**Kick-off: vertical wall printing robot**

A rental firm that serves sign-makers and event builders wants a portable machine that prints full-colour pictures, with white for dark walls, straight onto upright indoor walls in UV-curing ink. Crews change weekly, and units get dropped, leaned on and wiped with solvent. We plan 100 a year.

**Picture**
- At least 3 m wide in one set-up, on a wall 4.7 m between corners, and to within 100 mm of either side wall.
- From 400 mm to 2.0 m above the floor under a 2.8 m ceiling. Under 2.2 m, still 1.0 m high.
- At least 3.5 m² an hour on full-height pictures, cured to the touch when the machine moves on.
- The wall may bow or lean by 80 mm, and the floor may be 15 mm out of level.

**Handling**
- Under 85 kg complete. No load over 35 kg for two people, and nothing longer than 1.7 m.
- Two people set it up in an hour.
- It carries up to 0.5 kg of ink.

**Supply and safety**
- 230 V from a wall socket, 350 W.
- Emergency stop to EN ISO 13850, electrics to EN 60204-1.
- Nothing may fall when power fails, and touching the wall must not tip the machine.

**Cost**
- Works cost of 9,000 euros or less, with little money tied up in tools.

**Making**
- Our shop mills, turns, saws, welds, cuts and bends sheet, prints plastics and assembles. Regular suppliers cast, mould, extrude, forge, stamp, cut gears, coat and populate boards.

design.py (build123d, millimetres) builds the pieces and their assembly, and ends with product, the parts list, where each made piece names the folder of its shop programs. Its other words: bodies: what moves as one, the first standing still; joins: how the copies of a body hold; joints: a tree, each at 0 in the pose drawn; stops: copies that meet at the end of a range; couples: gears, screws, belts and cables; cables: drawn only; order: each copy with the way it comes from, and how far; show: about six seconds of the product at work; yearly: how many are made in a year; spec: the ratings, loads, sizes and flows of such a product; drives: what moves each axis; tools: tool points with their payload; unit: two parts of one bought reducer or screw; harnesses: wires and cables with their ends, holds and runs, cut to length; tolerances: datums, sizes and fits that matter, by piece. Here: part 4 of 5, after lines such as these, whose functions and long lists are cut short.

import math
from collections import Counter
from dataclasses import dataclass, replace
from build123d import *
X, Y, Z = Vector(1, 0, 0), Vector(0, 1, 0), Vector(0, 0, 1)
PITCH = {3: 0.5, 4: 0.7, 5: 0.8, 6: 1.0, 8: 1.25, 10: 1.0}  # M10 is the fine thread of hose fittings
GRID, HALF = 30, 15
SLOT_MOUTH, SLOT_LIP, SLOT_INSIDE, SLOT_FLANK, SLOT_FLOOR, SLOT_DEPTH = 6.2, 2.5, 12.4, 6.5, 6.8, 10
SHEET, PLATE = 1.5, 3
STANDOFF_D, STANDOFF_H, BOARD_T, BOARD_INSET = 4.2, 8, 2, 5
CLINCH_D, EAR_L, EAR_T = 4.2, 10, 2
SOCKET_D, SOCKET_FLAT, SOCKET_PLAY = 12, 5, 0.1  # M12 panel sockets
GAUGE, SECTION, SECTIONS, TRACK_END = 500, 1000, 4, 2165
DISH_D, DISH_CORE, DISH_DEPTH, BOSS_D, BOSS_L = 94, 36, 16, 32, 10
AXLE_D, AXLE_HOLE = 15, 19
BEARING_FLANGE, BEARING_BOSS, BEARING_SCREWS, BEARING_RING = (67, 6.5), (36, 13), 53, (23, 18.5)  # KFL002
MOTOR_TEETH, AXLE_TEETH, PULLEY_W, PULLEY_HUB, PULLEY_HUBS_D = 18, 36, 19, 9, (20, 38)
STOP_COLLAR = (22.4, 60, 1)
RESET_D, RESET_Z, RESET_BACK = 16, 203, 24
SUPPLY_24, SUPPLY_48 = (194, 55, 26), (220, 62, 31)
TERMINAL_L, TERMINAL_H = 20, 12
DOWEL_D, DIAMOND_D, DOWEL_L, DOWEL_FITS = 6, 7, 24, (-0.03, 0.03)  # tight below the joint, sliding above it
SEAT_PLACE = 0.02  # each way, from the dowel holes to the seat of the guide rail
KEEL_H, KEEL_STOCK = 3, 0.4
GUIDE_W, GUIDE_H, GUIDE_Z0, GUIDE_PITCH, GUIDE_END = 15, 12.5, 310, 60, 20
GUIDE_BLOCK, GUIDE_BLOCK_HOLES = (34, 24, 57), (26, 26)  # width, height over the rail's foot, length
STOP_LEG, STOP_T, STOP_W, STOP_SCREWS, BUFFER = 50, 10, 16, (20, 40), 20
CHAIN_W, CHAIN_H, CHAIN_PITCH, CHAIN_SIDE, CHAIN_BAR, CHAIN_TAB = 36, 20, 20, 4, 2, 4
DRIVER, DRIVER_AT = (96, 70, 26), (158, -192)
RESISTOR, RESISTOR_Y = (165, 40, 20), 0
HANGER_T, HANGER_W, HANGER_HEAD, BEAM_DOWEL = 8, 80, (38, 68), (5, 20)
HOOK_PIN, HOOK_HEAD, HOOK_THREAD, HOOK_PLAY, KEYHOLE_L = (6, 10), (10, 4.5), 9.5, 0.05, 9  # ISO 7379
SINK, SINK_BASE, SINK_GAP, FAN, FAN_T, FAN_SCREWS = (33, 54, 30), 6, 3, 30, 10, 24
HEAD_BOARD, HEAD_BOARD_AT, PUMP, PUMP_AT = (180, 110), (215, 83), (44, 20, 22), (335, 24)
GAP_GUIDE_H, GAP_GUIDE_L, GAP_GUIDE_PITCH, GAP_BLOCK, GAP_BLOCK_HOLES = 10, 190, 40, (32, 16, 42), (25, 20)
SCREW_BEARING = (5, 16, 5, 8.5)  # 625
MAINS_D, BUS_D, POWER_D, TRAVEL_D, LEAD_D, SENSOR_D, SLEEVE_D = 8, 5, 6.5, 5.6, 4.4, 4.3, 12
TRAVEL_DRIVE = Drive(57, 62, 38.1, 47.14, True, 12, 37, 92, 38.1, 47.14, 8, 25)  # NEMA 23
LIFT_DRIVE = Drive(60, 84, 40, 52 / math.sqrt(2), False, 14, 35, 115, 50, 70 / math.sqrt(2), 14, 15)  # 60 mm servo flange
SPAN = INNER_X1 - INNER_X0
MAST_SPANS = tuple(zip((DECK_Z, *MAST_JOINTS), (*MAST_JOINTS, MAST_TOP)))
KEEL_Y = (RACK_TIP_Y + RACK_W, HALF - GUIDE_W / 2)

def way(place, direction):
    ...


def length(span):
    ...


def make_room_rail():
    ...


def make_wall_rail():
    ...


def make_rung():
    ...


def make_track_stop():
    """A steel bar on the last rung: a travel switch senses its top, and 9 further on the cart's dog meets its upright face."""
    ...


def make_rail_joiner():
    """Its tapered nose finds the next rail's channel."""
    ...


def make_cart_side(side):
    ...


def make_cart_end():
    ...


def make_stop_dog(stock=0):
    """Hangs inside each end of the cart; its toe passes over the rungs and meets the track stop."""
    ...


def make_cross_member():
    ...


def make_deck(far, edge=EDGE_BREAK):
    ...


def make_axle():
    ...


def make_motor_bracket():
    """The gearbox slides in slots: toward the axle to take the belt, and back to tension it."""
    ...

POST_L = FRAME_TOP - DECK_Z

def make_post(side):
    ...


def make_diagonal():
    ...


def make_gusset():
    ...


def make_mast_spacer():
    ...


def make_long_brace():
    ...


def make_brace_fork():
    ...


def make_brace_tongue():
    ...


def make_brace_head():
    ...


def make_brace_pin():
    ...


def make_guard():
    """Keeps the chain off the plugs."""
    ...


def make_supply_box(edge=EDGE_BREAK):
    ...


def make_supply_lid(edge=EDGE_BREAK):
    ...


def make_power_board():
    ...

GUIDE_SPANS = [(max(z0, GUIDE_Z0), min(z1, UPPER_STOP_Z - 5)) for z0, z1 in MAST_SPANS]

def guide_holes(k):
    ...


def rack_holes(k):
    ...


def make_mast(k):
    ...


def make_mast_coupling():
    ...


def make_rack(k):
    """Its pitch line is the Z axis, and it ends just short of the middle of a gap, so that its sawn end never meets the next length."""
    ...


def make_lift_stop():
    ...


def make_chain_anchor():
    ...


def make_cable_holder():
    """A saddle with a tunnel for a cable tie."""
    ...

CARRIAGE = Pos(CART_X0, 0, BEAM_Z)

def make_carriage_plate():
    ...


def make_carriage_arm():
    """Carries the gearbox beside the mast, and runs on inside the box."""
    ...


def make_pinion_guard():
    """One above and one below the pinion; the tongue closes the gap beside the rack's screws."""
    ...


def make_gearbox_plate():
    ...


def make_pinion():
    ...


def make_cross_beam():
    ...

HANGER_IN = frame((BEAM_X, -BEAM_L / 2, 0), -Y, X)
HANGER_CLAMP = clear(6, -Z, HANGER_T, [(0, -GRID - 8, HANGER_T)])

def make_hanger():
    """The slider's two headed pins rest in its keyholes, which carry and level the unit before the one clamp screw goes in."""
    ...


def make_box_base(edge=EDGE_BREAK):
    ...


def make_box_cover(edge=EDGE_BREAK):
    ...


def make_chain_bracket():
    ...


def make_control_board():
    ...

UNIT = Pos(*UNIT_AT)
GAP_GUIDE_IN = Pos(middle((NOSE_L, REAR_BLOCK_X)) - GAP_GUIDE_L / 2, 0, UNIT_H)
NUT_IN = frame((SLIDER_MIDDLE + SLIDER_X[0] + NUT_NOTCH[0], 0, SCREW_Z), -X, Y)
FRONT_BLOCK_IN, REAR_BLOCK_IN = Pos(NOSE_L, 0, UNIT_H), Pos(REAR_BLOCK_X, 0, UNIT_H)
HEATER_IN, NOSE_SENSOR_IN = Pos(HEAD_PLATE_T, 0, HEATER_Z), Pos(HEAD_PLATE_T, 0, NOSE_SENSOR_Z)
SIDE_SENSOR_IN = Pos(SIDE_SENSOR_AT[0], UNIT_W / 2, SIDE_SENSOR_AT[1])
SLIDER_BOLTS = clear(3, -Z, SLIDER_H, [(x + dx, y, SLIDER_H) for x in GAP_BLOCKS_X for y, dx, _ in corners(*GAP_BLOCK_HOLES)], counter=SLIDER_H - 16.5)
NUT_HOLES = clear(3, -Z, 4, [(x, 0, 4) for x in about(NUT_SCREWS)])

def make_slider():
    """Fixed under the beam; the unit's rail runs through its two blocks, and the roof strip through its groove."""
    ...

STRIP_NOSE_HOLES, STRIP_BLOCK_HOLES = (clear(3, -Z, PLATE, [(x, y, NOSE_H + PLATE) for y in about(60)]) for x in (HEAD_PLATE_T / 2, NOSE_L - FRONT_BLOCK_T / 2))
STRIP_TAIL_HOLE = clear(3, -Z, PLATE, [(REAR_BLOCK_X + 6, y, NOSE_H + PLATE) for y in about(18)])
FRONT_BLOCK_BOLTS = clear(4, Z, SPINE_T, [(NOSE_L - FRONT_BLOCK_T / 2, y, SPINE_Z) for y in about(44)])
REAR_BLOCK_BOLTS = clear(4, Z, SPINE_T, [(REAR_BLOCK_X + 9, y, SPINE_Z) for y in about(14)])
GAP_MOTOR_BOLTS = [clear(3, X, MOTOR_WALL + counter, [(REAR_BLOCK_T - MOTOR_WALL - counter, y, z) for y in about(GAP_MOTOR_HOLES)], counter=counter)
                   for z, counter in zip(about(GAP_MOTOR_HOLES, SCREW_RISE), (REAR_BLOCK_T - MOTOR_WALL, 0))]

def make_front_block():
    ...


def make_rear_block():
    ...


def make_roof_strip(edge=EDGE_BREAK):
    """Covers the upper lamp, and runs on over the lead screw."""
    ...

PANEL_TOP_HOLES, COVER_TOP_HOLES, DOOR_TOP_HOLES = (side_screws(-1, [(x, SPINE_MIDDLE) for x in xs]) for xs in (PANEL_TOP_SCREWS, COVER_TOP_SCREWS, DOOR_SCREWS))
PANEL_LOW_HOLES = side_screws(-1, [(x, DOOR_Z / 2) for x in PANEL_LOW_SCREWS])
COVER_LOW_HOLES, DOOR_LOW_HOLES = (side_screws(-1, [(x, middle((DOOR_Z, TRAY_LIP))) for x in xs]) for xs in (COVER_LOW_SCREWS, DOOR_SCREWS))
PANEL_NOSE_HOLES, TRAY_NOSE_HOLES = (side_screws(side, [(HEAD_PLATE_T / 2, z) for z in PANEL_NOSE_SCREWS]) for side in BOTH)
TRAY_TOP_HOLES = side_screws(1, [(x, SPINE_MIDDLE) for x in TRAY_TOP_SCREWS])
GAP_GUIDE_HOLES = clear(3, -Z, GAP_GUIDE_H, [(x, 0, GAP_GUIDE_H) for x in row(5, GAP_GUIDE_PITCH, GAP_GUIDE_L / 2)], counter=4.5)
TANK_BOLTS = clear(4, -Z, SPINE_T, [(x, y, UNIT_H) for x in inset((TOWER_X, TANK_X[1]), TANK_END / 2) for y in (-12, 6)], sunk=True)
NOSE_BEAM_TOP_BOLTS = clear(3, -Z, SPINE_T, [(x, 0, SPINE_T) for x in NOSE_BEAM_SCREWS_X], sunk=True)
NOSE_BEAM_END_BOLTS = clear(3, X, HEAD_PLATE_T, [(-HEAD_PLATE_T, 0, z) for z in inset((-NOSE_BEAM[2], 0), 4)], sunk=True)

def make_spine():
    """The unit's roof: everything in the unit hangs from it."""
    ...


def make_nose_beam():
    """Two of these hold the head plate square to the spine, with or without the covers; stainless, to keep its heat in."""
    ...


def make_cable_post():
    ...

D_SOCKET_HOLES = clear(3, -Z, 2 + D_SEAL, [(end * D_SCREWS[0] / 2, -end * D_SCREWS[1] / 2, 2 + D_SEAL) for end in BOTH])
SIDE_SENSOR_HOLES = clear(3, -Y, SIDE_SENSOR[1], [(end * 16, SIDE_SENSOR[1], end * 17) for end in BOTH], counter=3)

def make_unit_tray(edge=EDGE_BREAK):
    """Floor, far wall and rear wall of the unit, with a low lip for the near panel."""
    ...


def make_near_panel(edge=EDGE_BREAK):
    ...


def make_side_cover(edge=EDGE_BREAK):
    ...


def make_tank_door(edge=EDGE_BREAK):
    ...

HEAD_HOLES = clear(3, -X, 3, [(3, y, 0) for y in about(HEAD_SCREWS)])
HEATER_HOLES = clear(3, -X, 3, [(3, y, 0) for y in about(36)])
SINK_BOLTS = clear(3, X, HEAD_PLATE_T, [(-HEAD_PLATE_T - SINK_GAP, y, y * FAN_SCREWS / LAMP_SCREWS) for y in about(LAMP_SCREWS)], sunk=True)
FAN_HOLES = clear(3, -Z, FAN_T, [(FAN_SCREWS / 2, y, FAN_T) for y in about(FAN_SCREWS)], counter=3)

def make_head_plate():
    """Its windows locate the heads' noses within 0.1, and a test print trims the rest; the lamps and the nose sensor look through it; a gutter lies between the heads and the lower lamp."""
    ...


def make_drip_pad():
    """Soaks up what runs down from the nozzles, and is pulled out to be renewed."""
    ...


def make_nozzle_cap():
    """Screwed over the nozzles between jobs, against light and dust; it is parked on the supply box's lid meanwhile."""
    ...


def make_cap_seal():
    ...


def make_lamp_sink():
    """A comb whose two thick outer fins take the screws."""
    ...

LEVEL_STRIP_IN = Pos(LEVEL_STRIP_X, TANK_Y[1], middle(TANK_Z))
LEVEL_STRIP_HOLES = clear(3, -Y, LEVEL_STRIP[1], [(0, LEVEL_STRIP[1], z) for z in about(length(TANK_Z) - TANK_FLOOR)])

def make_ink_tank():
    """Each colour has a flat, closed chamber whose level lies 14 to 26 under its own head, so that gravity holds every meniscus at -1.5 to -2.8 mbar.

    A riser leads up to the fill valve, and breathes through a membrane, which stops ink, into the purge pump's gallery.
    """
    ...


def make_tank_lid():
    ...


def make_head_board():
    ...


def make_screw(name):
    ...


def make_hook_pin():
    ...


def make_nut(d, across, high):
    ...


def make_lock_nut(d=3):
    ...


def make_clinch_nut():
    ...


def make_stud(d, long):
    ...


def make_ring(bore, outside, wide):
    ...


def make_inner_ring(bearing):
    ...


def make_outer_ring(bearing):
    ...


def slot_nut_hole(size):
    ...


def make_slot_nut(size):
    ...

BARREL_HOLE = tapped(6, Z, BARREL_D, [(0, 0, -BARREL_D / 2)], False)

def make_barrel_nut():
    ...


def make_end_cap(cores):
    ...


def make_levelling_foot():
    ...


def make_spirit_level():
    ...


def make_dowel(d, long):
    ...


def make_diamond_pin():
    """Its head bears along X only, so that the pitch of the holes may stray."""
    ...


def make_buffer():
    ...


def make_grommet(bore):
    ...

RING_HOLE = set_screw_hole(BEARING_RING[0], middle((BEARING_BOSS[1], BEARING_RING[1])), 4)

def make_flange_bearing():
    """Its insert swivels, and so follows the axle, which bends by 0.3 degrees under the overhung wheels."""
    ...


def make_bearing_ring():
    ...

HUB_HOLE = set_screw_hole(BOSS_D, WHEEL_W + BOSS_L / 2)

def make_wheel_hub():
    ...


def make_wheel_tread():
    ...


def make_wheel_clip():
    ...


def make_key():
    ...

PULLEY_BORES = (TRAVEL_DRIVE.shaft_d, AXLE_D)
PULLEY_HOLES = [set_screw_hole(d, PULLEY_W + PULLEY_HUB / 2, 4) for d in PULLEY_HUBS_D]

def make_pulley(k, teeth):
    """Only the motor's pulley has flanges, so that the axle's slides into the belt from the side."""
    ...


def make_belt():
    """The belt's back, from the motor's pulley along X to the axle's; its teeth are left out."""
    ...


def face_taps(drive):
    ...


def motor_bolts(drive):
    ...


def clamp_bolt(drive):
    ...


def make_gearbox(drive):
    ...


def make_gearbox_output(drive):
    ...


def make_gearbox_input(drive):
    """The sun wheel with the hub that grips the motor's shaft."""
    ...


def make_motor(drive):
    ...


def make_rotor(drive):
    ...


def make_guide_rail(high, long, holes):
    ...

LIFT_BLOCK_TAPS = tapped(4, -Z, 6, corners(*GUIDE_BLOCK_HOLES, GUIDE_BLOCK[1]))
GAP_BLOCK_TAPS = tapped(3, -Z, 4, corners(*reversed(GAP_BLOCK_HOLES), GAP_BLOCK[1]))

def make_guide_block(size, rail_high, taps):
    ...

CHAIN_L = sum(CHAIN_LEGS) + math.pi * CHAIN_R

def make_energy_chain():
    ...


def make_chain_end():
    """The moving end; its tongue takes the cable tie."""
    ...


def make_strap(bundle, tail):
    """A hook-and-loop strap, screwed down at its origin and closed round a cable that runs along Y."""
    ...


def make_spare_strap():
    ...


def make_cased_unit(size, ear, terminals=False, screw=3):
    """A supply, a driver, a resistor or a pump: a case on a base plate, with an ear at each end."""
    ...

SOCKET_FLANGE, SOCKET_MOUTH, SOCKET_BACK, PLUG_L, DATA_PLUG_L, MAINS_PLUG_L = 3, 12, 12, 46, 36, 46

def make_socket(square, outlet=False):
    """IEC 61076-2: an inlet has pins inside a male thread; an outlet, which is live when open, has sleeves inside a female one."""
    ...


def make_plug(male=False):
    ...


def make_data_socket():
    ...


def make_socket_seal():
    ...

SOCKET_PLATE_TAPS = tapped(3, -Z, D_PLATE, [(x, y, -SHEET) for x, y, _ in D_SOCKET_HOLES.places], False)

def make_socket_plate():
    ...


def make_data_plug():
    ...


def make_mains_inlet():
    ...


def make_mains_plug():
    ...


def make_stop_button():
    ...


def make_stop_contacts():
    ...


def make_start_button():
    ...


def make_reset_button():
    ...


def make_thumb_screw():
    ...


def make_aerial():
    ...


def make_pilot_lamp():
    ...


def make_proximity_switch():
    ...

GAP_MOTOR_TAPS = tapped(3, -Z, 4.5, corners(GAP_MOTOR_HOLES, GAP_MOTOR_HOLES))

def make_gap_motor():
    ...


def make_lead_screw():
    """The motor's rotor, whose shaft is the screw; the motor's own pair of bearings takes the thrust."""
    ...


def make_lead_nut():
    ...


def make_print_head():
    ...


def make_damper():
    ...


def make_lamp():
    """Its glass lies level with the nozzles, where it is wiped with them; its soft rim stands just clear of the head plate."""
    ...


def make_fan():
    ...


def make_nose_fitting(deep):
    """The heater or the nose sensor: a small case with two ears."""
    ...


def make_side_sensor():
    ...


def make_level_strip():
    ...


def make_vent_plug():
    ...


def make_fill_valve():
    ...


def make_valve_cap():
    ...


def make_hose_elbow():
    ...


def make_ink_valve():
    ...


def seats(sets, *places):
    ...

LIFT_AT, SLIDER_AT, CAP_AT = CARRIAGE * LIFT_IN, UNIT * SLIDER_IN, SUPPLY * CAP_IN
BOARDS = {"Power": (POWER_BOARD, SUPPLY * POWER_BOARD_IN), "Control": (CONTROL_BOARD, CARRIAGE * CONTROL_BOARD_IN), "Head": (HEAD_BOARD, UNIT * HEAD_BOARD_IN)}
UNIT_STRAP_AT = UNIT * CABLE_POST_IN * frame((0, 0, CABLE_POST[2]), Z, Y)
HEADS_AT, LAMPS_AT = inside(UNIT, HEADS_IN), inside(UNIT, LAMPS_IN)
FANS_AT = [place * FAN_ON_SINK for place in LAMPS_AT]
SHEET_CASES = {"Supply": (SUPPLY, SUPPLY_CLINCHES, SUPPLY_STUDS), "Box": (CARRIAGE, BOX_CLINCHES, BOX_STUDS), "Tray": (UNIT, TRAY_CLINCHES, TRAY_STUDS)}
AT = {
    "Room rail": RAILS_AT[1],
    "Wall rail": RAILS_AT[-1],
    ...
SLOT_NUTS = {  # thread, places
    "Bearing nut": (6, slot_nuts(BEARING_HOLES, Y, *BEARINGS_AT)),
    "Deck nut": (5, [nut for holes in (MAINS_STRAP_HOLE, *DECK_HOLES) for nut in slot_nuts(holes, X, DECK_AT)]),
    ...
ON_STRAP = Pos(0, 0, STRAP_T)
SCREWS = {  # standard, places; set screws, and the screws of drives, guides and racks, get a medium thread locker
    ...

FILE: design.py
    "Slider screw": ("ISO4762 M6x18", HANGER_CLAMP.seats(CARRIAGE * HANGER_IN)),
    "Gap block screw": ("ISO4762 M3x20", SLIDER_BOLTS.seats(SLIDER_AT)),
    "Lead nut screw": ("ISO4762 M3x10", NUT_HOLES.seats(UNIT * NUT_IN)),
    "Gap guide screw": ("ISO4762 M3x12", GAP_GUIDE_HOLES.seats(UNIT * GAP_GUIDE_IN)),
    "End block screw": ("ISO4762 M4x16", seats([REAR_BLOCK_BOLTS, FRONT_BLOCK_BOLTS], UNIT)),
    "Gap motor screw": ("ISO4762 M3x12", seats(GAP_MOTOR_BOLTS, UNIT * REAR_BLOCK_IN)),
    "Roof screw": ("ISO7380 M3x8", seats([STRIP_NOSE_HOLES, STRIP_BLOCK_HOLES, STRIP_TAIL_HOLE], UNIT)),
    "Tank screw": ("ISO10642 M4x20", TANK_BOLTS.seats(UNIT)),
    "Level strip screw": ("ISO7380 M3x12", LEVEL_STRIP_HOLES.seats(UNIT * LEVEL_STRIP_IN)),
    "Nose beam screw": ("ISO10642 M3x16", seats([NOSE_BEAM_TOP_BOLTS, NOSE_BEAM_END_BOLTS], *AT["Nose beam"])),
    "Cable post screw": ("ISO7380 M5x40", [UNIT_STRAP_AT * ON_STRAP]),
    "Tray screw": ("ISO7380 M3x8", seats([TRAY_NOSE_HOLES, TRAY_TOP_HOLES], UNIT)),
    "Panel screw": ("ISO7380 M3x6", seats([PANEL_TOP_HOLES, PANEL_NOSE_HOLES, PANEL_LOW_HOLES, COVER_TOP_HOLES, COVER_LOW_HOLES, DOOR_TOP_HOLES, DOOR_LOW_HOLES], UNIT)),
    "Head screw": ("ISO4762 M3x8", HEAD_HOLES.seats(*HEADS_AT) + HEATER_HOLES.seats(UNIT * HEATER_IN, UNIT * NOSE_SENSOR_IN)),
    "Sink screw": ("ISO10642 M3x20", SINK_BOLTS.seats(*LAMPS_AT)),
    "Fan screw": ("ISO4762 M3x12", FAN_HOLES.seats(*FANS_AT)),
    "Sensor screw": ("ISO4762 M3x20", SIDE_SENSOR_HOLES.seats(UNIT * SIDE_SENSOR_IN)),
    "Data socket screw": ("ISO7380 M3x8", D_SOCKET_HOLES.seats(*AT["Data socket"])),
}
AT.update({name: places for name, (_, places) in (SLOT_NUTS | SCREWS).items()})


def placed(name, piece):
    return [piece.moved(place) for place in AT[name]]


def fasteners(name):
    return placed(name, make_screw(SCREWS[name][0]) if name in SCREWS else make_slot_nut(SLOT_NUTS[name][0]))


if __name__ == "__main__":
    assembly = Compound(children=[
        *placed("Room rail", make_room_rail()),  # Room rail
        *placed("Wall rail", make_wall_rail()),  # Wall rail
        *placed("Rung", make_rung()),  # Rung
        *placed("Rail joiner", make_rail_joiner()),  # Rail joiner
        *placed("Levelling foot", make_levelling_foot()),  # Levelling foot
        *placed("Track stop", make_track_stop()),  # Track stop
        *placed("Track stop washer", make_ring(6.4, 12, 1.6)),  # Track stop washer
        *placed("Track stop nut", make_lock_nut(6)),  # Track stop nut
        *placed("Cart wall side", make_cart_side(0)),  # Cart wall side
        *placed("Cart room side", make_cart_side(1)),  # Cart room side
        *placed("Cart end", make_cart_end()),  # Cart end
        *placed("Stop dog", make_stop_dog()),  # Stop dog
        *placed("Travel switch", make_proximity_switch()),  # Travel switch
        *placed("Cross member", make_cross_member()),  # Cross member
        *placed("Barrel nut", make_barrel_nut()),  # Barrel nut
        *placed("End cap", make_end_cap(2)),  # End cap
        *placed("Post cap", make_end_cap(1)),  # Post cap
        *placed("Near deck", make_deck(0)),  # Near deck
        *placed("Far deck", make_deck(1)),  # Far deck
        *placed("Axle", make_axle()),  # Axle
        *placed("Flange bearing", make_flange_bearing()),  # Flange bearing
        *placed("Bearing ring", make_bearing_ring()),  # Bearing ring
        *placed("Wheel hub", make_wheel_hub()),  # Wheel hub
        *placed("Wheel tread", make_wheel_tread()),  # Wheel tread
        *placed("Wheel clip", make_wheel_clip()),  # Wheel clip
        *placed("Wheel key", make_key()),  # Wheel key
        *placed("Pulley key", make_key()),  # Pulley key
        *placed("Motor bracket", make_motor_bracket()),  # Motor bracket
        *placed("Travel gearbox", make_gearbox(TRAVEL_DRIVE)),  # Travel gearbox
        *placed("Travel output", make_gearbox_output(TRAVEL_DRIVE)),  # Travel output
        *placed("Travel sun", make_gearbox_input(TRAVEL_DRIVE)),  # Travel sun
        *placed("Travel motor", make_motor(TRAVEL_DRIVE)),  # Travel motor
        *placed("Travel rotor", make_rotor(TRAVEL_DRIVE)),  # Travel rotor
        *placed("Motor pulley", make_pulley(0, MOTOR_TEETH)),  # Motor pulley
        *placed("Axle pulley", make_pulley(1, AXLE_TEETH)),  # Axle pulley
        *placed("Belt", make_belt()),  # Belt
        *placed("Mains strap", make_strap(MAINS_D, 28)),  # Mains strap
        *placed("Grommet", make_grommet(TRAVEL_D)),  # Grommet
        *placed("Front post", make_post(0)),  # Front post
        *placed("Rear post", make_post(1)),  # Rear post
        *placed("Diagonal", make_diagonal()),  # Diagonal
        *placed("Gusset", make_gusset()),  # Gusset
        *placed("Mast spacer", make_mast_spacer()),  # Mast spacer
        *placed("Spirit level", make_spirit_level()),  # Spirit level
        *placed("Long brace", make_long_brace()),  # Long brace
        *placed("Brace fork", make_brace_fork()),  # Brace fork
        *placed("Brace tongue", make_brace_tongue()),  # Brace tongue
        *placed("Brace head", make_brace_head()),  # Brace head
        *placed("Brace pin", make_brace_pin()),  # Brace pin
        *placed("Guard", make_guard()),  # Guard
        *placed("Flag washer", make_ring(6.4, 12, 1.6)),  # Flag washer
        *placed("Supply box", make_supply_box()),  # Supply box
        *placed("Supply lid", make_supply_lid()),  # Supply lid
        *placed("Logic supply", make_cased_unit(SUPPLY_24, TERMINAL_L, True)),  # Logic supply
        *placed("Motor supply", make_cased_unit(SUPPLY_48, TERMINAL_L, True)),  # Motor supply
        *placed("Mains inlet", make_mains_inlet()),  # Mains inlet
        *placed("Mains plug", make_mains_plug()),  # Mains plug
        *placed("Stop button", make_stop_button()),  # Stop button
        *placed("Stop contacts", make_stop_contacts()),  # Stop contacts
        *placed("Stop collar", make_ring(*STOP_COLLAR)),  # Stop collar
        *placed("Reset button", make_reset_button()),  # Reset button
        *placed("Reset nut", make_nut(RESET_D, 19, 3)),  # Reset nut
        *placed("Nozzle cap", make_nozzle_cap()),  # Nozzle cap
        *placed("Cap seal", make_cap_seal()),  # Cap seal
        *placed("Thumb screw", make_thumb_screw()),  # Thumb screw
        *placed("Lid clinch nut", make_clinch_nut()),  # Lid clinch nut
        *placed("Earth stud", make_stud(4, 12)),  # Earth stud
        *placed("Earth washer", make_ring(4.3, 9, 0.8)),  # Earth washer
        *placed("Earth lock washer", make_ring(4.3, 9, 0.5)),  # Earth lock washer
        *placed("Earth nut", make_nut(4, 7, 3.2)),  # Earth nut
        *placed("Power board", make_power_board()),  # Power board
        *placed("Control board", make_control_board()),  # Control board
        *placed("Head board", make_head_board()),  # Head board
        *placed("Standoff", make_ring(3, STANDOFF_D, STANDOFF_H)),  # Standoff
        *placed("Bus outlet", make_socket(False, True)),  # Bus outlet
        *placed("Power outlet", make_socket(True, True)),  # Power outlet
        *placed("Bus socket", make_socket(False)),  # Bus socket
        *placed("Power socket", make_socket(True)),  # Power socket
        *placed("Socket nut", make_nut(12, 18, 6)),  # Socket nut
        *placed("Plug", make_plug()),  # Plug
        *placed("Outlet plug", make_plug(True)),  # Outlet plug
        *placed("Foot mast", make_mast(0)),  # Foot mast
        *placed("Main mast", make_mast(1)),  # Main mast
        *placed("Top mast", make_mast(2)),  # Top mast
        *placed("Foot rack", make_rack(0)),  # Foot rack
        *placed("Main rack", make_rack(1)),  # Main rack
        *placed("Top rack", make_rack(2)),  # Top rack
        *placed("Foot guide rail", make_guide_rail(GUIDE_H, length(GUIDE_SPANS[0]), guide_holes(0))),  # Foot guide rail
        *placed("Main guide rail", make_guide_rail(GUIDE_H, length(GUIDE_SPANS[1]), guide_holes(1))),  # Main guide rail
        *placed("Top guide rail", make_guide_rail(GUIDE_H, length(GUIDE_SPANS[2]), guide_holes(2))),  # Top guide rail
        *placed("Mast coupling", make_mast_coupling()),  # Mast coupling
        *placed("Mast dowel", make_dowel(DOWEL_D, DOWEL_L)),  # Mast dowel
        *placed("Diamond pin", make_diamond_pin()),  # Diamond pin
        *placed("Lift stop", make_lift_stop()),  # Lift stop
        *placed("Buffer", make_buffer()),  # Buffer
        *placed("Chain anchor", make_chain_anchor()),  # Chain anchor
        *placed("Energy chain", make_energy_chain()),  # Energy chain
        *placed("Chain end", make_chain_end()),  # Chain end
        *placed("Cable holder", make_cable_holder()),  # Cable holder
        *placed("Carriage plate", make_carriage_plate()),  # Carriage plate
        *placed("Carriage arm", make_carriage_arm()),  # Carriage arm
        *placed("Lift block", make_guide_block(GUIDE_BLOCK, GUIDE_H, LIFT_BLOCK_TAPS)),  # Lift block
        *placed("Gearbox plate", make_gearbox_plate()),  # Gearbox plate
        *placed("Lift gearbox", make_gearbox(LIFT_DRIVE)),  # Lift gearbox
        *placed("Lift output", make_gearbox_output(LIFT_DRIVE)),  # Lift output
        *placed("Lift sun", make_gearbox_input(LIFT_DRIVE)),  # Lift sun
        *placed("Lift motor", make_motor(LIFT_DRIVE)),  # Lift motor
        *placed("Lift rotor", make_rotor(LIFT_DRIVE)),  # Lift rotor
        *placed("Pinion", make_pinion()),  # Pinion
        *placed("Pinion guard", make_pinion_guard()),  # Pinion guard
        *placed("Lift switch", make_proximity_switch()),  # Lift switch
        *placed("Gap switch", make_proximity_switch()),  # Gap switch
        *placed("Cross beam", make_cross_beam()),  # Cross beam
        *placed("Hanger", make_hanger()),  # Hanger
        *placed("Beam dowel", make_dowel(*BEAM_DOWEL)),  # Beam dowel
        *placed("Hook pin", make_hook_pin()),  # Hook pin
        *placed("Cable strap", make_strap(SLEEVE_D, 12)),  # Cable strap
        *placed("Spare strap", make_spare_strap()),  # Spare strap
        *placed("Box base", make_box_base()),  # Box base
        *placed("Box cover", make_box_cover()),  # Box cover
        *placed("Chain bracket", make_chain_bracket()),  # Chain bracket
        *placed("Servo driver", make_cased_unit(DRIVER, EAR_L)),  # Servo driver
        *placed("Braking resistor", make_cased_unit(RESISTOR, EAR_L, screw=4)),  # Braking resistor
        *placed("Chain end nut", make_lock_nut()),  # Chain end nut
        *placed("Start button", make_start_button()),  # Start button
        *placed("Button nut", make_nut(22, 25, 3)),  # Button nut
        *placed("Aerial", make_aerial()),  # Aerial
        *placed("Pilot lamp", make_pilot_lamp()),  # Pilot lamp
        *placed("Fitting nut", make_nut(6, 10, 3.2)),  # Fitting nut
        *placed("Sleeve grommet", make_grommet(SLEEVE_D)),  # Sleeve grommet
        *placed("Slider", make_slider()),  # Slider
        *placed("Gap block", make_guide_block(GAP_BLOCK, GAP_GUIDE_H, GAP_BLOCK_TAPS)),  # Gap block
        *placed("Gap guide rail", make_guide_rail(GAP_GUIDE_H, GAP_GUIDE_L, GAP_GUIDE_HOLES)),  # Gap guide rail
        *placed("Front block", make_front_block()),  # Front block
        *placed("Rear block", make_rear_block()),  # Rear block
        *placed("Gap motor", make_gap_motor()),  # Gap motor
        *placed("Lead screw", make_lead_screw()),  # Lead screw
        *placed("Lead nut", make_lead_nut()),  # Lead nut

        *placed("Screw bearing outer", make_outer_ring(SCREW_BEARING)),  # Screw bearing outer
        *placed("Screw bearing inner", make_inner_ring(SCREW_BEARING)),  # Screw bearing inner
        *placed("Spine", make_spine()),  # Spine
        *placed("Unit tray", make_unit_tray()),  # Unit tray
        *placed("Near panel", make_near_panel()),  # Near panel
        *placed("Side cover", make_side_cover()),  # Side cover
        *placed("Tank door", make_tank_door()),  # Tank door
        *placed("Roof strip", make_roof_strip()),  # Roof strip
        *placed("Head plate", make_head_plate()),  # Head plate
        *placed("Nose beam", make_nose_beam()),  # Nose beam
        *placed("Drip pad", make_drip_pad()),  # Drip pad
        *placed("Cable post", make_cable_post()),  # Cable post
        *placed("Ink tank", make_ink_tank()),  # Ink tank
        *placed("Tank lid", make_tank_lid()),  # Tank lid
        *placed("Fill valve", make_fill_valve()),  # Fill valve
        *placed("Valve cap", make_valve_cap()),  # Valve cap
        *placed("Ink valve", make_ink_valve()),  # Ink valve
        *placed("Vent plug", make_vent_plug()),  # Vent plug
        *placed("Level strip", make_level_strip()),  # Level strip
        *placed("Hose elbow", make_hose_elbow()),  # Hose elbow
        *placed("Print head", make_print_head()),  # Print head
        *placed("Damper", make_damper()),  # Damper
        *placed("Lamp sink", make_lamp_sink()),  # Lamp sink
        *placed("Sink spacer", make_ring(3.2, 6, SINK_GAP)),  # Sink spacer
        *placed("UV lamp", make_lamp()),  # UV lamp
        *placed("Lamp fan", make_fan()),  # Lamp fan
        *placed("Head heater", make_nose_fitting(8)),  # Head heater
        *placed("Nose sensor", make_nose_fitting(26)),  # Nose sensor
        *placed("Side sensor", make_side_sensor()),  # Side sensor
        *placed("Air pump", make_cased_unit(PUMP, EAR_L)),  # Air pump
        *placed("Socket plate", make_socket_plate()),  # Socket plate
        *placed("Supply clinch nut", make_clinch_nut()),  # Supply clinch nut
        *placed("Supply stud", make_stud(3, 8)),  # Supply stud
        *placed("Supply stud nut", make_lock_nut()),  # Supply stud nut
        *placed("Box clinch nut", make_clinch_nut()),  # Box clinch nut
        *placed("Box stud", make_stud(3, 8)),  # Box stud
        *placed("Box stud nut", make_lock_nut()),  # Box stud nut
        *placed("Tray clinch nut", make_clinch_nut()),  # Tray clinch nut
        *placed("Tray stud", make_stud(3, 8)),  # Tray stud
        *placed("Tray stud nut", make_lock_nut()),  # Tray stud nut
        *placed("Data socket", make_data_socket()),  # Data socket
        *placed("Data plug", make_data_plug()),  # Data plug
        *placed("Red seal", make_socket_seal()),  # Red seal
        *placed("Black seal", make_socket_seal()),  # Black seal
        *fasteners("Bearing nut"),  # Bearing nut
        *fasteners("Deck nut"),  # Deck nut
        *fasteners("Bracket nut"),  # Bracket nut
        *fasteners("Dog nut"),  # Dog nut
        *fasteners("Level nut"),  # Level nut
        *fasteners("Spacer nut"),  # Spacer nut
        *fasteners("Gusset nut"),  # Gusset nut
        *fasteners("Flag nut"),  # Flag nut
        *fasteners("Guard nut"),  # Guard nut
        *fasteners("Supply box nut"),  # Supply box nut
        *fasteners("Mast tie nut"),  # Mast tie nut
        *fasteners("Anchor nut"),  # Anchor nut
        *fasteners("Holder nut"),  # Holder nut
        *fasteners("Beam nut"),  # Beam nut
        *fasteners("Resistor nut"),  # Resistor nut
        *fasteners("Strap nut"),  # Strap nut
        *fasteners("Rung screw"),  # Rung screw
        *fasteners("Joiner screw"),  # Joiner screw
        *fasteners("Track stop screw"),  # Track stop screw
        *fasteners("Cart end screw"),  # Cart end screw
        *fasteners("Dog screw"),  # Dog screw
        *fasteners("Cross member screw"),  # Cross member screw
        *fasteners("Diagonal screw"),  # Diagonal screw
        *fasteners("Post screw"),  # Post screw
        *fasteners("Mast foot screw"),  # Mast foot screw
        *fasteners("Deck screw"),  # Deck screw
        *fasteners("Mains strap screw"),  # Mains strap screw
        *fasteners("Bearing screw"),  # Bearing screw
        *fasteners("Ring screw"),  # Ring screw
        *fasteners("Hub screw"),  # Hub screw
        *fasteners("Pulley screw"),  # Pulley screw
        *fasteners("Bracket screw"),  # Bracket screw
        *fasteners("Travel gearbox screw"),  # Travel gearbox screw
        *fasteners("Travel motor screw"),  # Travel motor screw
        *fasteners("Travel clamp screw"),  # Travel clamp screw
        *fasteners("Gusset screw"),  # Gusset screw
        *fasteners("Level screw"),  # Level screw
        *fasteners("Spacer screw"),  # Spacer screw
        *fasteners("Mast tie screw"),  # Mast tie screw
        *fasteners("Home flag"),  # Home flag
        *fasteners("Brace screw"),  # Brace screw
        *fasteners("Brace pin screw"),  # Brace pin screw
        *fasteners("Brace pivot screw"),  # Brace pivot screw
        *fasteners("Brace lock screw"),  # Brace lock screw
        *fasteners("Guard screw"),  # Guard screw
        *fasteners("Supply box screw"),  # Supply box screw
        *fasteners("Supply lid screw"),  # Supply lid screw
        *fasteners("Inlet screw"),  # Inlet screw
        *fasteners("Board screw"),  # Board screw
        *fasteners("Guide screw"),  # Guide screw
        *fasteners("Rack screw"),  # Rack screw
        *fasteners("Coupling screw"),  # Coupling screw
        *fasteners("Lift stop screw"),  # Lift stop screw
        *fasteners("Anchor screw"),  # Anchor screw
        *fasteners("Chain screw"),  # Chain screw
        *fasteners("Holder screw"),  # Holder screw
        *fasteners("Lift block screw"),  # Lift block screw
        *fasteners("Arm screw"),  # Arm screw
        *fasteners("Beam screw"),  # Beam screw
        *fasteners("Gearbox plate screw"),  # Gearbox plate screw
        *fasteners("Lift gearbox screw"),  # Lift gearbox screw
        *fasteners("Lift motor screw"),  # Lift motor screw
        *fasteners("Lift clamp screw"),  # Lift clamp screw
        *fasteners("Pinion screw"),  # Pinion screw
        *fasteners("Pinion guard screw"),  # Pinion guard screw
        *fasteners("Switch screw"),  # Switch screw
        *fasteners("Box floor screw"),  # Box floor screw
        *fasteners("Box cover screw"),  # Box cover screw
        *fasteners("Resistor screw"),  # Resistor screw
        *fasteners("Chain bracket screw"),  # Chain bracket screw
        *fasteners("Chain end screw"),  # Chain end screw
        *fasteners("Strap screw"),  # Strap screw
        *fasteners("Hanger screw"),  # Hanger screw
        *fasteners("Slider screw"),  # Slider screw
        *fasteners("Gap block screw"),  # Gap block screw
        *fasteners("Lead nut screw"),  # Lead nut screw
        *fasteners("Gap guide screw"),  # Gap guide screw
        *fasteners("End block screw"),  # End block screw
        *fasteners("Gap motor screw"),  # Gap motor screw
        *fasteners("Roof screw"),  # Roof screw
        *fasteners("Tank screw"),  # Tank screw
        *fasteners("Level strip screw"),  # Level strip screw
        *fasteners("Nose beam screw"),  # Nose beam screw
        *fasteners("Cable post screw"),  # Cable post screw
        *fasteners("Tray screw"),  # Tray screw
        *fasteners("Panel screw"),  # Panel screw
        *fasteners("Head screw"),  # Head screw
        *fasteners("Sink screw"),  # Sink screw
        *fasteners("Fan screw"),  # Fan screw
        *fasteners("Sensor screw"),  # Sensor screw
        *fasteners("Data socket screw"),  # Data socket screw
    ])


# ---------------------------------------------------------------- The pieces: what is made and what is bought

def made(material, finish, names):
    return {name: {"folder": name.lower().replace(" ", "_"), "material": material, "finish": finish} for name in names.split(", ")}


def bought(what, material, finish, grams, *threads):
    return {"bought": what, "material": material, "finish": finish, "grams": grams, "threads": [thread for some in threads for thread in some]}


def self_clinching(standard):
    """The grade that is sold for stainless sheet up to 90 HRB: it must be harder than the sheet that it is pressed into."""
    return {"bought": standard, "material": "hardened stainless steel", "finish": "stainless steel"}


def female(*sets):
    return [{"male": False, "d": holes.size, "pitch": PITCH[holes.size], "from": Vector(p), "to": Vector(p) + holes.along * holes.depth} for holes in sets for p in holes.places]


def axial(d, pitch, z0, z1, male=True):
    return [{"male": male, "d": d, "pitch": pitch, "from": [0, 0, z0], "to": [0, 0, z1]}]


def drive_pieces(name, drive, gearbox, gearbox_grams, motor, motor_grams):
    return {f"{name} gearbox": bought(gearbox, "steel", "aluminium", 0.7 * gearbox_grams, female(face_taps(drive), motor_bolts(drive).mate(9))),
            f"{name} output": bought(gearbox, "steel", "steel", 0.22 * gearbox_grams),
            f"{name} sun": bought(gearbox, "steel", "steel", 0.08 * gearbox_grams, female(clamp_bolt(drive).mate(13))),
            f"{name} motor": bought(motor, "steel", "black paint", 0.8 * motor_grams),
            f"{name} rotor": bought(motor, "steel", "steel", 0.2 * motor_grams)}


BLACK, RED = "black plastic", "#c0281e plastic"
ENERGY_CHAIN = f"energy chain 20 x 36, pitch 20, {round(CHAIN_L / CHAIN_PITCH)} links, with fixed and moving end"
GAP_ACTUATOR = "NEMA 17 stepper motor 24 V 1.2 A 0.4 Nm with Tr8x4 lead screw and preloaded polymer nut"
FLANGE_BEARING = "self-aligning flange ball bearing KFL002, bore 15, sealed"
WHEEL = "drive wheel 125 x 40, bore 15 H7 with keyway, rubber tread vulcanised on and ground true"
SOCKET_THREADS, OUTLET_THREADS = (axial(SOCKET_D, 1, 0, -SOCKET_BACK) + axial(SOCKET_D, 1, SOCKET_FLANGE, SOCKET_MOUTH, male) for male in (True, False))
PIECES = {
    **made("aluminium 6063-T6", "aluminium", "Room rail, Wall rail, Rung, Cart wall side, Cart room side, Cart end, Cross member, Front post, Rear post, Diagonal, Long brace, "
           "Foot mast, Main mast, Top mast, Cross beam, Lift stop"),
    **made("aluminium 6061-T6", "aluminium", "Stop dog, Mast spacer, Brace fork, Brace tongue, Brace head, Brace pin, Chain anchor, "
           "Carriage plate, Carriage arm, Gearbox plate, Hanger, Slider, Front block, Rear block, Spine, Cable post, Lamp sink"),
    **made("aluminium 6061-T6", "black anodised aluminium", "Head plate"),
    **made("stainless steel 304", "stainless steel", "Near deck, Far deck, Motor bracket, Gusset, Supply box, Supply lid, Box base, Box cover, Chain bracket, Pinion guard, "
           "Unit tray, Near panel, Side cover, Tank door, Roof strip, Nose beam, Nozzle cap"),
    **made("mild steel S235", "zinc steel", "Rail joiner, Track stop, Mast coupling"),
    **made("steel C45", "blackened steel", "Foot rack, Main rack, Top rack, Pinion"),
    **made("stainless steel 420", "stainless steel", "Axle"),
    **made("acrylic", "clear", "Guard"),
    **made("PETG", BLACK, "Cable holder"),
    **made("PP", BLACK, "Ink tank, Tank lid"),
    **made("felt", "grey felt", "Drip pad"),
    **made("foam", "black foam", "Cap seal"),
    **made("FR4", "green", "Power board, Control board, Head board"),
    **{name: {"bought": standard} for name, (standard, _) in SCREWS.items()},
    **{name: bought(f"slot nut 6, M{size}, with spring ball", "steel", "zinc steel", 5, female(slot_nut_hole(size))) for name, (size, _) in SLOT_NUTS.items()},
    **{name: {"bought": standard} for name, standard in (
        ("Screw bearing outer", "BEARING 625"), ("Screw bearing inner", "BEARING 625"),
        ("Earth washer", "ISO7089 M4"), ("Earth lock washer", "DIN137 M4"), ("Earth nut", "ISO4032 M4"),
        ("Socket nut", "ISO4035 M12x1"), ("Fitting nut", "ISO4035 M6x0.75"), ("Mast dowel", "ISO2338 6x24"), ("Flag washer", "ISO7089 M6"),
        ("Beam dowel", "ISO2338 5x20"), ("Chain end nut", "ISO10511 M3"),
        ("Track stop washer", "ISO7089 M6"), ("Track stop nut", "ISO7040 M6"), ("Wheel clip", "DIN6799 12"))},
    **{f"{name} clinch nut": self_clinching("CLINCH M3") for name in (*SHEET_CASES, "Lid")},
    **{f"{name} stud": self_clinching("STUD M3x8") for name in SHEET_CASES},
    **{f"{name} stud nut": {"bought": "ISO10511 M3"} for name in SHEET_CASES},
    "Standoff": self_clinching("STANDOFF M3x8"),
    "Earth stud": self_clinching("STUD M4x12"),
    "Levelling foot": bought("levelling foot M8 with hexagon socket and locking patch, pad 36", "steel", BLACK, 22, axial(8, 1.25, 13, 42)),
    "Wheel hub": bought(WHEEL, "aluminium", "aluminium", 400, female(replace(HUB_HOLE, depth=(BOSS_D - AXLE_D) / 2))),
    "Wheel tread": bought(WHEEL, "rubber", "#4a4c52 rubber", 175),
    "Spirit level": bought("screw-on spirit level 70 x 14", "acrylic", "#8fa088 plastic", 12),
    "Diamond pin": bought("stepped diamond locating pin, head 7 g6, shank 6 m6, hardened", "steel", "steel", 5),
    "Hook pin": bought("shoulder screw ISO 7379 6 x 10, M5", "steel", "steel", 6, axial(5, 0.8, 0, -HOOK_THREAD)),
    "Barrel nut": bought("barrel nut M6, 14 x 29", "steel", "zinc steel", 30, female(BARREL_HOLE)),
    "End cap": bought("profile end cap 60 x 30", "PA6", "grey plastic", 6),
    "Post cap": bought("profile end cap 30 x 30", "PA6", "grey plastic", 3),
    "Flange bearing": bought(FLANGE_BEARING, "zinc", "zinc steel", 70),
    "Bearing ring": bought(FLANGE_BEARING, "steel", "steel", 30, female(replace(RING_HOLE, depth=(BEARING_RING[0] - AXLE_D) / 2))),
    **dict.fromkeys(["Wheel key", "Pulley key"], bought("parallel key DIN 6885 A 5x5x20", "steel", "steel", 3.7)),
    **drive_pieces("Travel", TRAVEL_DRIVE, "planetary gearbox 25:1, NEMA 23", 850, "closed-loop stepper motor NEMA 23, 1.2 Nm, 48 V 2 A, with encoder, CAN driver, 24 V logic supply and two limit inputs", 900),
    **drive_pieces("Lift", LIFT_DRIVE, "planetary gearbox 15:1, size 60", 1100, "servo motor 48 V 200 W, 0.64 Nm, with encoder and spring-applied brake 1.3 Nm", 1350),
    **{f"{name} pulley": bought(f"timing pulley HTD {teeth}-5M-15", "steel", "blackened steel", grams, female(replace(hole, depth=hole.depth - bore / 2)))
       for name, teeth, grams, hole, bore in zip(("Motor", "Axle"), (MOTOR_TEETH, AXLE_TEETH), (80, 400), PULLEY_HOLES, PULLEY_BORES)},
    "Belt": bought("timing belt HTD 290-5M-15", "rubber", "black rubber", 17),
    "Mains strap": bought("hook-and-loop cable strap 16 x 100", "fabric", "black fabric", 2),
    "Cable strap": bought("hook-and-loop cable strap 16 x 120", "fabric", "black fabric", 2),
    "Spare strap": bought("hook-and-loop cable strap 16 x 140", "fabric", "black fabric", 2),
    "Grommet": bought("grommet 5.6 x 10", "rubber", "black rubber", 0.5),
    "Sleeve grommet": bought("grommet 12 x 16", "rubber", "black rubber", 1),
    "Buffer": bought("rubber buffer 20 x 20 with M6 stud", "rubber", "black rubber", 12, axial(6, 1, 0, -STOP_T)),
    "Logic supply": bought("fanless power supply 230 V to 24 V 200 W", "aluminium", "aluminium", 470),
    "Motor supply": bought("fanless power supply 230 V to 48 V 350 W", "aluminium", "aluminium", 680),
    "Mains inlet": bought("mains inlet IEC 60320 C14 with filter and fuse, 250 V 4 A", "PA6", BLACK, 50),
    "Mains plug": bought("cord plug IEC 60320 C13", "PVC", BLACK, 30),
    "Stop button": bought("latching emergency stop button 40, M22", "PA6", RED, 30, axial(22, 1.5, 0, -12)),
    "Stop contacts": bought("switch contact block, two normally closed, 24 V 3 A", "PA6", BLACK, 35, axial(22, 1.5, -SHEET, -13, False)),
    "Stop collar": bought("backing disc 60 for an emergency stop", "PA6", "#f0c814 plastic", 3),
    "Reset button": bought("push button switch M16, one changeover contact, 24 V 3 A", "steel", "stainless steel", 14, axial(RESET_D, 1, 0, -12)),
    "Reset nut": bought("panel nut M16 x 1", "brass", "nickel", 3, axial(RESET_D, 1, 0, 3, False)),
    "Thumb screw": bought("knurled thumb screw DIN 653 M3 x 8", "stainless steel 303", "stainless steel", 2.6, axial(3, 0.5, 0, -8)),
    "Bus outlet": bought("panel socket M12 A-coded, female, 4 A", "brass", "nickel", 14, OUTLET_THREADS),
    "Power outlet": bought("panel socket M12 T-coded, female, 63 V 12 A", "brass", BLACK, 16, OUTLET_THREADS),
    "Bus socket": bought("panel socket M12 A-coded, male, 4 A", "brass", "nickel", 14, SOCKET_THREADS),
    "Power socket": bought("panel socket M12 T-coded, male, 63 V 12 A", "brass", BLACK, 16, SOCKET_THREADS),
    "Plug": bought("cable plug M12, female, coded as its socket", "brass", BLACK, 18, axial(SOCKET_D, 1, SOCKET_FLANGE + 1, SOCKET_MOUTH, False)),
    "Outlet plug": bought("cable plug M12, male, coded as its socket", "brass", BLACK, 18, axial(SOCKET_D, 1, SOCKET_MOUTH, SOCKET_FLANGE + 1)),
    "Data socket": bought("D-size chassis socket, push-pull, 4 poles", "zinc", "nickel", 22),
    "Socket plate": bought("D-size fixing plate with two M3 threads", "zinc", "zinc steel", 6, female(SOCKET_PLATE_TAPS)),
    "Data plug": bought("push-pull cable plug, 4 poles", "brass", BLACK, 12),
    "Red seal": bought("D-size coding frame, red", "PA6", RED, 1),
    "Black seal": bought("D-size coding frame, black", "PA6", BLACK, 1),
    **{f"{name} guide rail": bought(f"linear guide rail 15 x {length(span):g}, of a matched set with ground butt ends", "steel", "steel", 1.25 * length(span)) for name, span in zip(("Foot", "Main", "Top"), GUIDE_SPANS)},
    "Lift block": bought("linear guide ball block, size 15, sealed", "steel", "steel", 150, female(LIFT_BLOCK_TAPS)),
    "Gap guide rail": bought("miniature linear guide rail MGN15 x 190", "steel", "steel", 200),
    "Gap block": bought("miniature linear guide ball block MGN15C, sealed", "steel", "steel", 59, female(GAP_BLOCK_TAPS)),
    "Energy chain": bought(ENERGY_CHAIN, "PA6", BLACK, 460),
    "Chain end": bought(ENERGY_CHAIN, "PA6", BLACK, 14),
    "Lift switch": bought("inductive proximity sensor 24 V, 4 mm, face on top, open collector", "PA6", BLACK, 20),
    **dict.fromkeys(["Gap switch", "Travel switch"], bought("inductive proximity sensor 24 V, 4 mm, face at the side, open collector", "PA6", BLACK, 20)),
    "Servo driver": bought("servo driver 48 V 6 A, 18 A peak, with CAN, enable input, brake output and braking chopper", "aluminium", "black paint", 190),
    # It takes 70 W on each stroke down and 35 W on average; the beam sheds that at 30 K over the room.
    "Braking resistor": bought("flat aluminium-cased braking resistor 22 ohm, 100 W, with thermal cut-out", "aluminium", "aluminium", 260),
    "Start button": bought("push button switch M22, 24 V", "steel", "stainless steel", 30, axial(22, 1, 0, -14)),
    "Button nut": bought("panel nut M22 x 1", "brass", "nickel", 4, axial(22, 1, 0, 3, False)),
    "Aerial": bought("stub aerial 2.4 GHz with bulkhead jack", "brass", BLACK, 7, axial(6, 0.75, 0, -9)),
    "Pilot lamp": bought("panel LED M6, 2 V 5 mA", "brass", "#ff7a30 plastic", 3, axial(6, 0.75, 0, -9)),
    "Gap motor": bought(GAP_ACTUATOR, "steel", "black paint", 220, female(GAP_MOTOR_TAPS)),
    "Lead screw": bought(GAP_ACTUATOR, "steel", "steel", 135),
    "Lead nut": bought(GAP_ACTUATOR, "acetal (POM)", BLACK, 3),
    "Fill valve": bought("self-closing ink fill valve, Luer to M6, with captive EPDM sealing ring", "aluminium", "black paint", 9, axial(6, 1, 0, -12)),
    "Valve cap": bought("Luer cap", "PP", RED, 0.7),
    "Hose elbow": bought("swivel hose elbow M10 x 1 for 4 mm hose, with captive EPDM sealing ring", "PP", BLACK, 3, axial(10, 1, 0, -8)),
    "Ink valve": bought("screw-in solenoid valve M5, normally closed, 24 V 0.5 W, with 4 mm hose union and captive EPDM sealing ring", "stainless steel 316", "stainless steel", 16, axial(5, 0.8, 0, -9)),
    "Vent plug": bought("press-in vent 4 mm with ink-repellent PTFE membrane", "PP", "white plastic", 0.1),
    "Level strip": bought("capacitive level sensor, five zones, 3.3 V, I2C", "PC", BLACK, 7),
    "Sink spacer": bought("insulating spacer 3.2 x 6 x 3", "PPS-GF40", BLACK, 0.1),
    "Print head": bought("piezo inkjet print head, 128 nozzles, with driver, 24 V", "aluminium", "dark grey paint", 20),
    "Damper": bought("ink damper with filter", "PP", BLACK, 4),
    "UV lamp": bought("UV LED module 395 nm, 24 V 18 W, with current regulator and a quartz window in a silicone rim", "aluminium", "#8a6cf0 plastic", 12),
    "Lamp fan": bought("fan 30 x 30 x 10, 24 V 1 W", "PBT-GF30", BLACK, 8),
    "Head heater": bought("heater 24 V 24 W with thermistor, thermostat and thermal fuse", "aluminium", "aluminium", 12),  # the plate loses 19 W at 45 C
    "Nose sensor": bought("laser distance sensor 24 V, 10 to 110 mm", "PC", BLACK, 25),
    "Side sensor": bought("laser distance sensor 24 V, 120 to 280 mm", "aluminium", "black paint", 70),
    "Air pump": bought("air pump 24 V 3 W, 0.3 bar, open to the air at rest", "PA6", BLACK, 45),
}


def copies(name, first=1, last=None):
    return [f"{name}-{k}" for k in range(first, (last or len(AT[name])) + 1)]


def each(names):
    """Copies from a list such as "Axle-1, Wheel hub-1..2, Belt"; a bare name stands for all its copies."""
    found = []
    for item in names.split(", "):
        name, _, numbers = item.partition("-")
        ends = [int(n) for n in numbers.split("..")] if numbers else [1, None]
        found += copies(name, ends[0], ends[-1])
    return found


def axle_body(k):
    return [f"Axle-{k}", *(copy for name in ("Bearing ring", "Ring screw", "Wheel hub", "Wheel tread", "Wheel clip", "Wheel key", "Hub screw") for copy in copies(name, 2 * k - 1, 2 * k))]


BODIES = {
    "track": each("Room rail, Wall rail, Rung, Rail joiner, Levelling foot, Rung screw, Joiner screw, Track stop, Track stop screw, Track stop washer, Track stop nut"),
    "free axle": axle_body(1),
    "driven axle": axle_body(2) + each("Axle pulley, Pulley key, Pulley screw-2"),
    "travel output": each("Travel output, Motor pulley, Pulley screw-1"),
    "travel rotor": each("Travel rotor, Travel sun, Travel clamp screw"),
    "carriage": each("Carriage plate, Carriage arm, Lift block, Gearbox plate, Lift gearbox, Lift motor, Lift switch-1, Cross beam, Hanger, Cable strap-1, Cable strap-3, Spare strap, "
                     "Box base, Box cover, Chain bracket, Chain end, Servo driver, Control board, Start button, Button nut, Aerial, Pilot lamp, Fitting nut, Sleeve grommet, "
                     "Standoff-5..8, Board screw-5..8, Bus socket-1, Power socket-1, Socket nut-3..4, Plug-1..2, Slider, Gap block, Lead nut, Beam nut, Strap nut, "
                     "Lift block screw, Arm screw, Beam screw, Gearbox plate screw, Lift gearbox screw, Lift motor screw, Switch screw-1..2, Box floor screw, Box cover screw, "
                     "Box clinch nut, Box stud, Box stud nut, Braking resistor, Resistor nut, Resistor screw, Pinion guard, Pinion guard screw, Chain end nut, "
                     "Chain bracket screw, Chain end screw, Strap screw, Beam dowel, Hanger screw, Hook pin, Slider screw, Gap block screw, Lead nut screw"),
    "pinion": each("Pinion, Pinion screw, Lift output"),
    "lift rotor": each("Lift rotor, Lift sun, Lift clamp screw"),
    "print unit": each("Spine, Unit tray, Near panel, Tank door, Roof strip, Head plate, Gap guide rail, Front block, Rear block, Gap motor, Screw bearing outer, Gap switch-1, "
                       "Cable post, Cable strap-2, Ink tank, Tank lid, Fill valve, Valve cap, Hose elbow, Print head, Damper, Lamp sink, UV lamp, Lamp fan, Head heater, "
                       "Nose sensor, Side sensor, Air pump, Head board, Standoff-9..12, Board screw-9..12, Data socket, Data plug, Red seal, Black seal, Bus socket-2, "
                       "Power socket-2, Socket nut-5..6, Plug-3..4, Grommet-3, Switch screw-3..4, Gap guide screw, End block screw, Gap motor screw, Roof screw, Tank screw, "
                       "Cable post screw, Tray screw, Panel screw, Head screw, Sink screw, Fan screw, Sensor screw, Data socket screw, Socket plate, "
                       "Tray clinch nut, Tray stud, Tray stud nut, Side cover, Nose beam, Nose beam screw, Drip pad, Sink spacer, Ink valve, Vent plug, Level strip, Level strip screw"),
    "lead screw": each("Lead screw, Screw bearing inner"),
}
BODIES["cart"] = [copy for name in AT for copy in copies(name) if not any(copy in body for body in BODIES.values())]


def pairs(first, second, how):
    return [[a, b, how] for a, b in zip(each(first), each(second), strict=True)]


def all_on(first, second, how):
    return [[a, second, how] for a in each(first)]


JOINS = [
    *pairs("UV lamp", "Lamp sink", "glue"),  # heat-conducting adhesive
    *pairs("Tank lid", "Ink tank", "weld"),  # on a hot plate
    *all_on("Vent plug", "Ink tank-1", "press"),
    *pairs("Drip pad", "Head plate", "press"),
    *pairs("Cap seal", "Nozzle cap", "glue"),
    *pairs("Screw bearing outer, Screw bearing inner", "Front block, Lead screw", "glue"),  # retaining compound
    *pairs("Mast dowel, Diamond pin", "Foot mast, Main mast, Foot mast, Main mast", "press"),
    *all_on("Beam dowel", "Cross beam-1", "press"),
    *pairs("Travel sun, Lift sun", "Travel rotor, Lift rotor", "clamp"),
    *pairs("End cap, Post cap", "Cart wall side, Cart room side, Cart wall side, Cart room side, Front post, Top mast, Rear post", "press"),
    *all_on("Standoff-1..4, Earth stud-1..2, Supply clinch nut, Supply stud", "Supply box-1", "press"),  # self-clinching, like the next three
    *all_on("Earth stud-3, Lid clinch nut", "Supply lid-1", "press"),
    *all_on("Standoff-5..8, Box clinch nut, Box stud", "Box base-1", "press"),
    *all_on("Standoff-9..12, Tray clinch nut, Tray stud", "Unit tray-1", "press"),
    *pairs("Mains plug, Damper, Valve cap", "Mains inlet, Print head, Fill valve", "press"),
    *pairs("Data plug", "Data socket", "press"),  # held by the plug's own push-pull latch
]


def mast_tolerances(k):
    """The dowels alone line up the guide rail across a joint, so its seat and the keel's flank are milled true to their holes."""
    end, inward = (0, 1) if k else (length(MAST_SPANS[k]), -1)
    z = end + inward * DOWEL_L / 4
    return {"datums": [(SLOT_LIP - HALF, HALF, end), (0, HALF, z), (0, -HALF, z)],
            "features": [{"at": (x, y, z), "place": SEAT_PLACE} for x, y in ((-HALF, HALF), (-HALF - KEEL_H / 2, KEEL_Y[1]))]}


# ---------------------------------------------------------------- Order of assembly

def put(names, source=None, travel=40):
    step = {"put": [names] if names.startswith("@") else each(names)}
    return [step | {"from": source, "travel": travel} if source else step]


def fit(names, travel=20):
    """Screws, nuts and fittings, each along its own axis; those that come from the same side share a step."""
    steps = {}
    for copy in each(names):
        name, _, number = copy.rpartition("-")
        source = tuple(round(v, 4) + 0 for v in way(AT[name][int(number) - 1], Z))
        reach = int(SCREWS[name][0].rpartition("x")[2]) + 2 if name in SCREWS else travel
        steps.setdefault((source, reach), []).append(copy)
    return [{"put": some, "from": source, "travel": reach} for (source, reach), some in steps.items()]


def group(name, *steps):
    return [{"group": name, "steps": sum(steps, [])}]


def track_section(k):
    last = k + (k == SECTIONS)
    return group(f"track section {k}", put(f"Room rail-{k}"), put(f"Rung-{k}..{last}", -X), put(f"Wall rail-{k}", -X), fit(f"Rung screw-{2 * k - 1}..{2 * last}"),
                 put(f"Levelling foot-{6 * k - 5}..{6 * k}", -Z))


def track_joint(k):
    return put(f"Rail joiner-{2 * k - 1}..{2 * k}", -Y, 130) + track_section(k + 1) + put(f"@track section {k + 1}", -Y) + fit(f"Joiner screw-{4 * k - 3}..{4 * k}")


def cross_member(k, source, travel, *more):
    return group(f"cross member {k}", put(f"Cross member-{k}"), *more, fit(f"Cross member screw-{4 * k - 3}..{4 * k}")) + put(f"@cross member {k}", source, travel)


def cart_end(k, end, nuts):
    return (group(f"cart end {k}", put(f"Cart end-{k}"), put(f"{nuts}, Dog nut-{2 * k - 1}..{2 * k}", X, SPAN), put(f"Barrel nut-{4 * k - 3}..{4 * k}", end * Y),
                  fit(f"Cart end screw-{4 * k - 3}..{4 * k}"), put(f"Stop dog-{k}", -end * Y), fit(f"Dog screw-{2 * k - 1}..{2 * k}"),
                  fit(f"Travel switch-{k}"), fit(f"Switch screw-{2 * k + 3}..{2 * k + 4}"))
            + put(f"@cart end {k}", end * Y, 80))


def bearing(k):
    return put(f"Flange bearing-{k}, Bearing ring-{k}", X if k % 2 else -X, 15) + fit(f"Bearing screw-{2 * k - 1}..{2 * k}")


def wheel(k):
    return put(f"Wheel hub-{k}, Wheel tread-{k}", -X if k % 2 else X, 50)


def gearmotor(name, back):
    return (put(f"{name} gearbox, {name} output, {name} sun", back, 50) + fit(f"{name} gearbox screw")
            + put(f"{name} motor, {name} rotor", back) + fit(f"{name} motor screw, {name} clamp screw"))


def rail_and_rack(k, name):
    """Both are pushed against the keel while their screws are tightened: the rail stands on the one below, and a gauge rack, clamped into the teeth across the joint, sets the rack."""
    def screws(piece, holes):
        before = sum(len(holes(i).places) for i in range(k))
        return fit(f"{piece}-{before + 1}..{before + len(holes(k).places)}")

    return put(f"{name} guide rail", -X) + screws("Guide screw", guide_holes) + put(f"{name} rack", -X) + screws("Rack screw", rack_holes)


def board_steps(k, name, source):
    up = way(BOARDS[name][1], Z)
    return put(f"Standoff-{4 * k - 3}..{4 * k}", -up, 12) + [{"put": each(f"{name} board"), "path": [up * 20, source * 150]}] + fit(f"Board screw-{4 * k - 3}..{4 * k}")


def clinch_steps(name, outside):
    return fit(f"{name} clinch nut", 8) + put(f"{name} stud", outside, 10)


def earth_steps(numbers, outside):
    return put(f"Earth stud-{numbers}", outside) + [step for part in ("washer", "lock washer", "nut") for step in fit(f"Earth {part}-{numbers}")]


def socket_steps(k):
    return fit(f"Bus socket-{k}, Power socket-{k}" if k else "Bus outlet, Power outlet") + fit(f"Socket nut-{2 * k + 1}..{2 * k + 2}", 12)


CART_STEPS = group(
    "cart", put("Cart wall side, Cart room side"), put("Gusset nut-1..4", Y, 450),
    cross_member(1, -Y, 330, put("Deck nut-4..5", X, SPAN)),
    cross_member(2, Y, 260, put("Deck nut-6..7, Bracket nut", X, SPAN), put("Motor bracket", Y), fit("Bracket screw"), gearmotor("Travel", -X), put("Motor pulley", X), fit("Pulley screw-1")),
    put("Bearing nut-1..4", -Y, 140), put("Bearing nut-5..8", Y, 140), *map(bearing, range(1, 5)),
    put("Axle pulley", Z, 80), put("Axle", X, 450), [put("Pulley key", Z)[0] | {"aside": {"Axle pulley-1": -X * 50}}], fit("Ring screw"),
    [{"put": ["Belt-1"], "in_place": "wound"}], fit("Pulley screw-2"),  # the axle went through the slack belt, and its plain pulley slides into it
    cart_end(1, -1, "Deck nut-1..3"), cart_end(2, 1, "Deck nut-8..9"), fit("End cap-1..4"),
    put("Wheel key, Wheel clip", Z), *map(wheel, range(1, 5)), fit("Hub screw"),
    put("Near deck, Far deck", Z), fit("Deck screw"), fit("Grommet-1"), put("Mains strap", Z), fit("Mains strap screw"),
    put("Front post, Rear post", Z), fit("Post screw"), put("Gusset nut-5..8, Holder nut-4..5, Supply box nut-3, Flag nut, Spacer nut", Z, POST_L), fit("Flag washer"), fit("Home flag"),
    put("Gusset-1", Z - Y), put("Gusset-2", Z + Y), fit("Gusset screw"), cross_member(3, Z, POST_L, put("Level nut", X, SPAN), put("Spirit level", Z), fit("Level screw")),
    group("diagonal", put("Diagonal"), put("Barrel nut-9, Barrel nut-11", -Y), put("Barrel nut-10, Barrel nut-12", Y), fit("Diagonal screw")), put("@diagonal", Z, POST_L),
    cross_member(4, Z, 40, put("Guard nut, Supply box nut-1..2", X, SPAN)), fit("End cap-5, Post cap"), put("Brace fork", Z), fit("Brace screw-3"),
    put("Guard, Mast spacer", -Y), fit("Guard screw, Spacer screw"),
    group("foot mast", put("Foot mast"), put("Mast tie nut-1", Z, 150), fit("Mast dowel-1, Diamond pin-1")), put("@foot mast", Z),
    fit("Mast foot screw"), fit("Mast tie screw-1"), rail_and_rack(0, "Foot"),
    put("Lift stop-1", -X), fit("Lift stop screw-1..2"), fit("Buffer-1"), put("Mast coupling-1", Z, 130), fit("Coupling screw-1..2"),
    group("supply box", put("Supply box"), clinch_steps("Supply", -Y), earth_steps("1..2", -Y), socket_steps(0), board_steps(1, "Power", Y),
          put("Logic supply, Motor supply", Y, 80), fit("Supply stud nut"), fit("Stop collar"), fit("Mains inlet, Stop button, Reset button", 40), fit("Inlet screw"),
          fit("Reset nut", RESET_BACK), put("Stop contacts", -X, 14), fit("Grommet-2")),
    put("@supply box", Y), fit("Supply box screw"), group("supply lid", put("Supply lid"), earth_steps(3, Y), fit("Lid clinch nut", 8)), put("@supply lid", Y), fit("Supply lid screw"),
    put("Nozzle cap", Y), put("Cap seal", Y), fit("Thumb screw"))

MAST_STEPS = (
    group("main mast", put("Main mast"), put("Mast tie nut-2..3", -Z, 250), put("Holder nut-1..3, Anchor nut, Mast tie nut-4", Z, 1000), fit("Mast dowel-2, Diamond pin-2"))
    + put("@main mast", Z, 130) + fit("Coupling screw-3..4") + fit("Mast tie screw-2..3") + rail_and_rack(1, "Main") + put("Mast coupling-2", Z, 130) + fit("Coupling screw-5..6")
    + put("Top mast", Z, 130) + fit("Coupling screw-7..8") + rail_and_rack(2, "Top") + fit("Cable holder") + fit("Holder screw") + put("Chain anchor", X) + fit("Anchor screw")
    + group("brace", put("Long brace"), fit("Brace tongue, Brace head"), fit("Brace screw-1..2"), put("Brace pin", -Y)) + put("@brace", Z)
    + fit("Brace pivot screw, Brace pin screw") + fit("Brace lock screw"))

CARRIAGE_STEPS = (
    group("carriage plate", put("Carriage plate"), put("Lift block, Lift switch-1", X), fit("Lift block screw, Switch screw-1..2")) + put("@carriage plate", Z, 1500)
    + group("top stop", put("Lift stop-2"), fit("Buffer-2")) + put("@top stop", -X) + fit("Lift stop screw-3..4, End cap-6")
    + group("lift drive", put("Gearbox plate"), gearmotor("Lift", X), put("Pinion", -X), fit("Pinion screw"), put("Carriage arm", -Y), fit("Gearbox plate screw"))
    + put("@lift drive", -Y, 120) + fit("Arm screw")  # their clearance sets the pinion's backlash
    + put("Pinion guard-1", Z) + put("Pinion guard-2", -Z) + fit("Pinion guard screw")
    + group("beam", put("Cross beam"), put("Beam nut, Strap nut-1..2, Resistor nut", Y, 700), put("Strap nut-3", -Y, 120),
            fit("Cable strap-1, Cable strap-3, Spare strap, Braking resistor"), fit("Strap screw, Resistor screw"), fit("Beam dowel"), put("Hanger", -Y), fit("Hanger screw"))
    + put("@beam", -X) + fit("Beam screw")
    + group("carriage box", put("Box base"), clinch_steps("Box", -Z), socket_steps(1),
            fit("Start button, Aerial, Pilot lamp, Sleeve grommet", 30), fit("Button nut, Fitting nut", 22), board_steps(2, "Control", Z),
            put("Servo driver", Z, 90), fit("Box stud nut"), put("Chain bracket", Y), fit("Chain bracket screw"))
    + put("@carriage box", -Z, 90) + fit("Box floor screw") + put("Box cover", Z, 90) + fit("Box cover screw")
    + [{"put": each("Energy chain, Chain end"), "in_place": "threaded"}] + fit("Chain screw, Chain end screw") + fit("Chain end nut", 8))
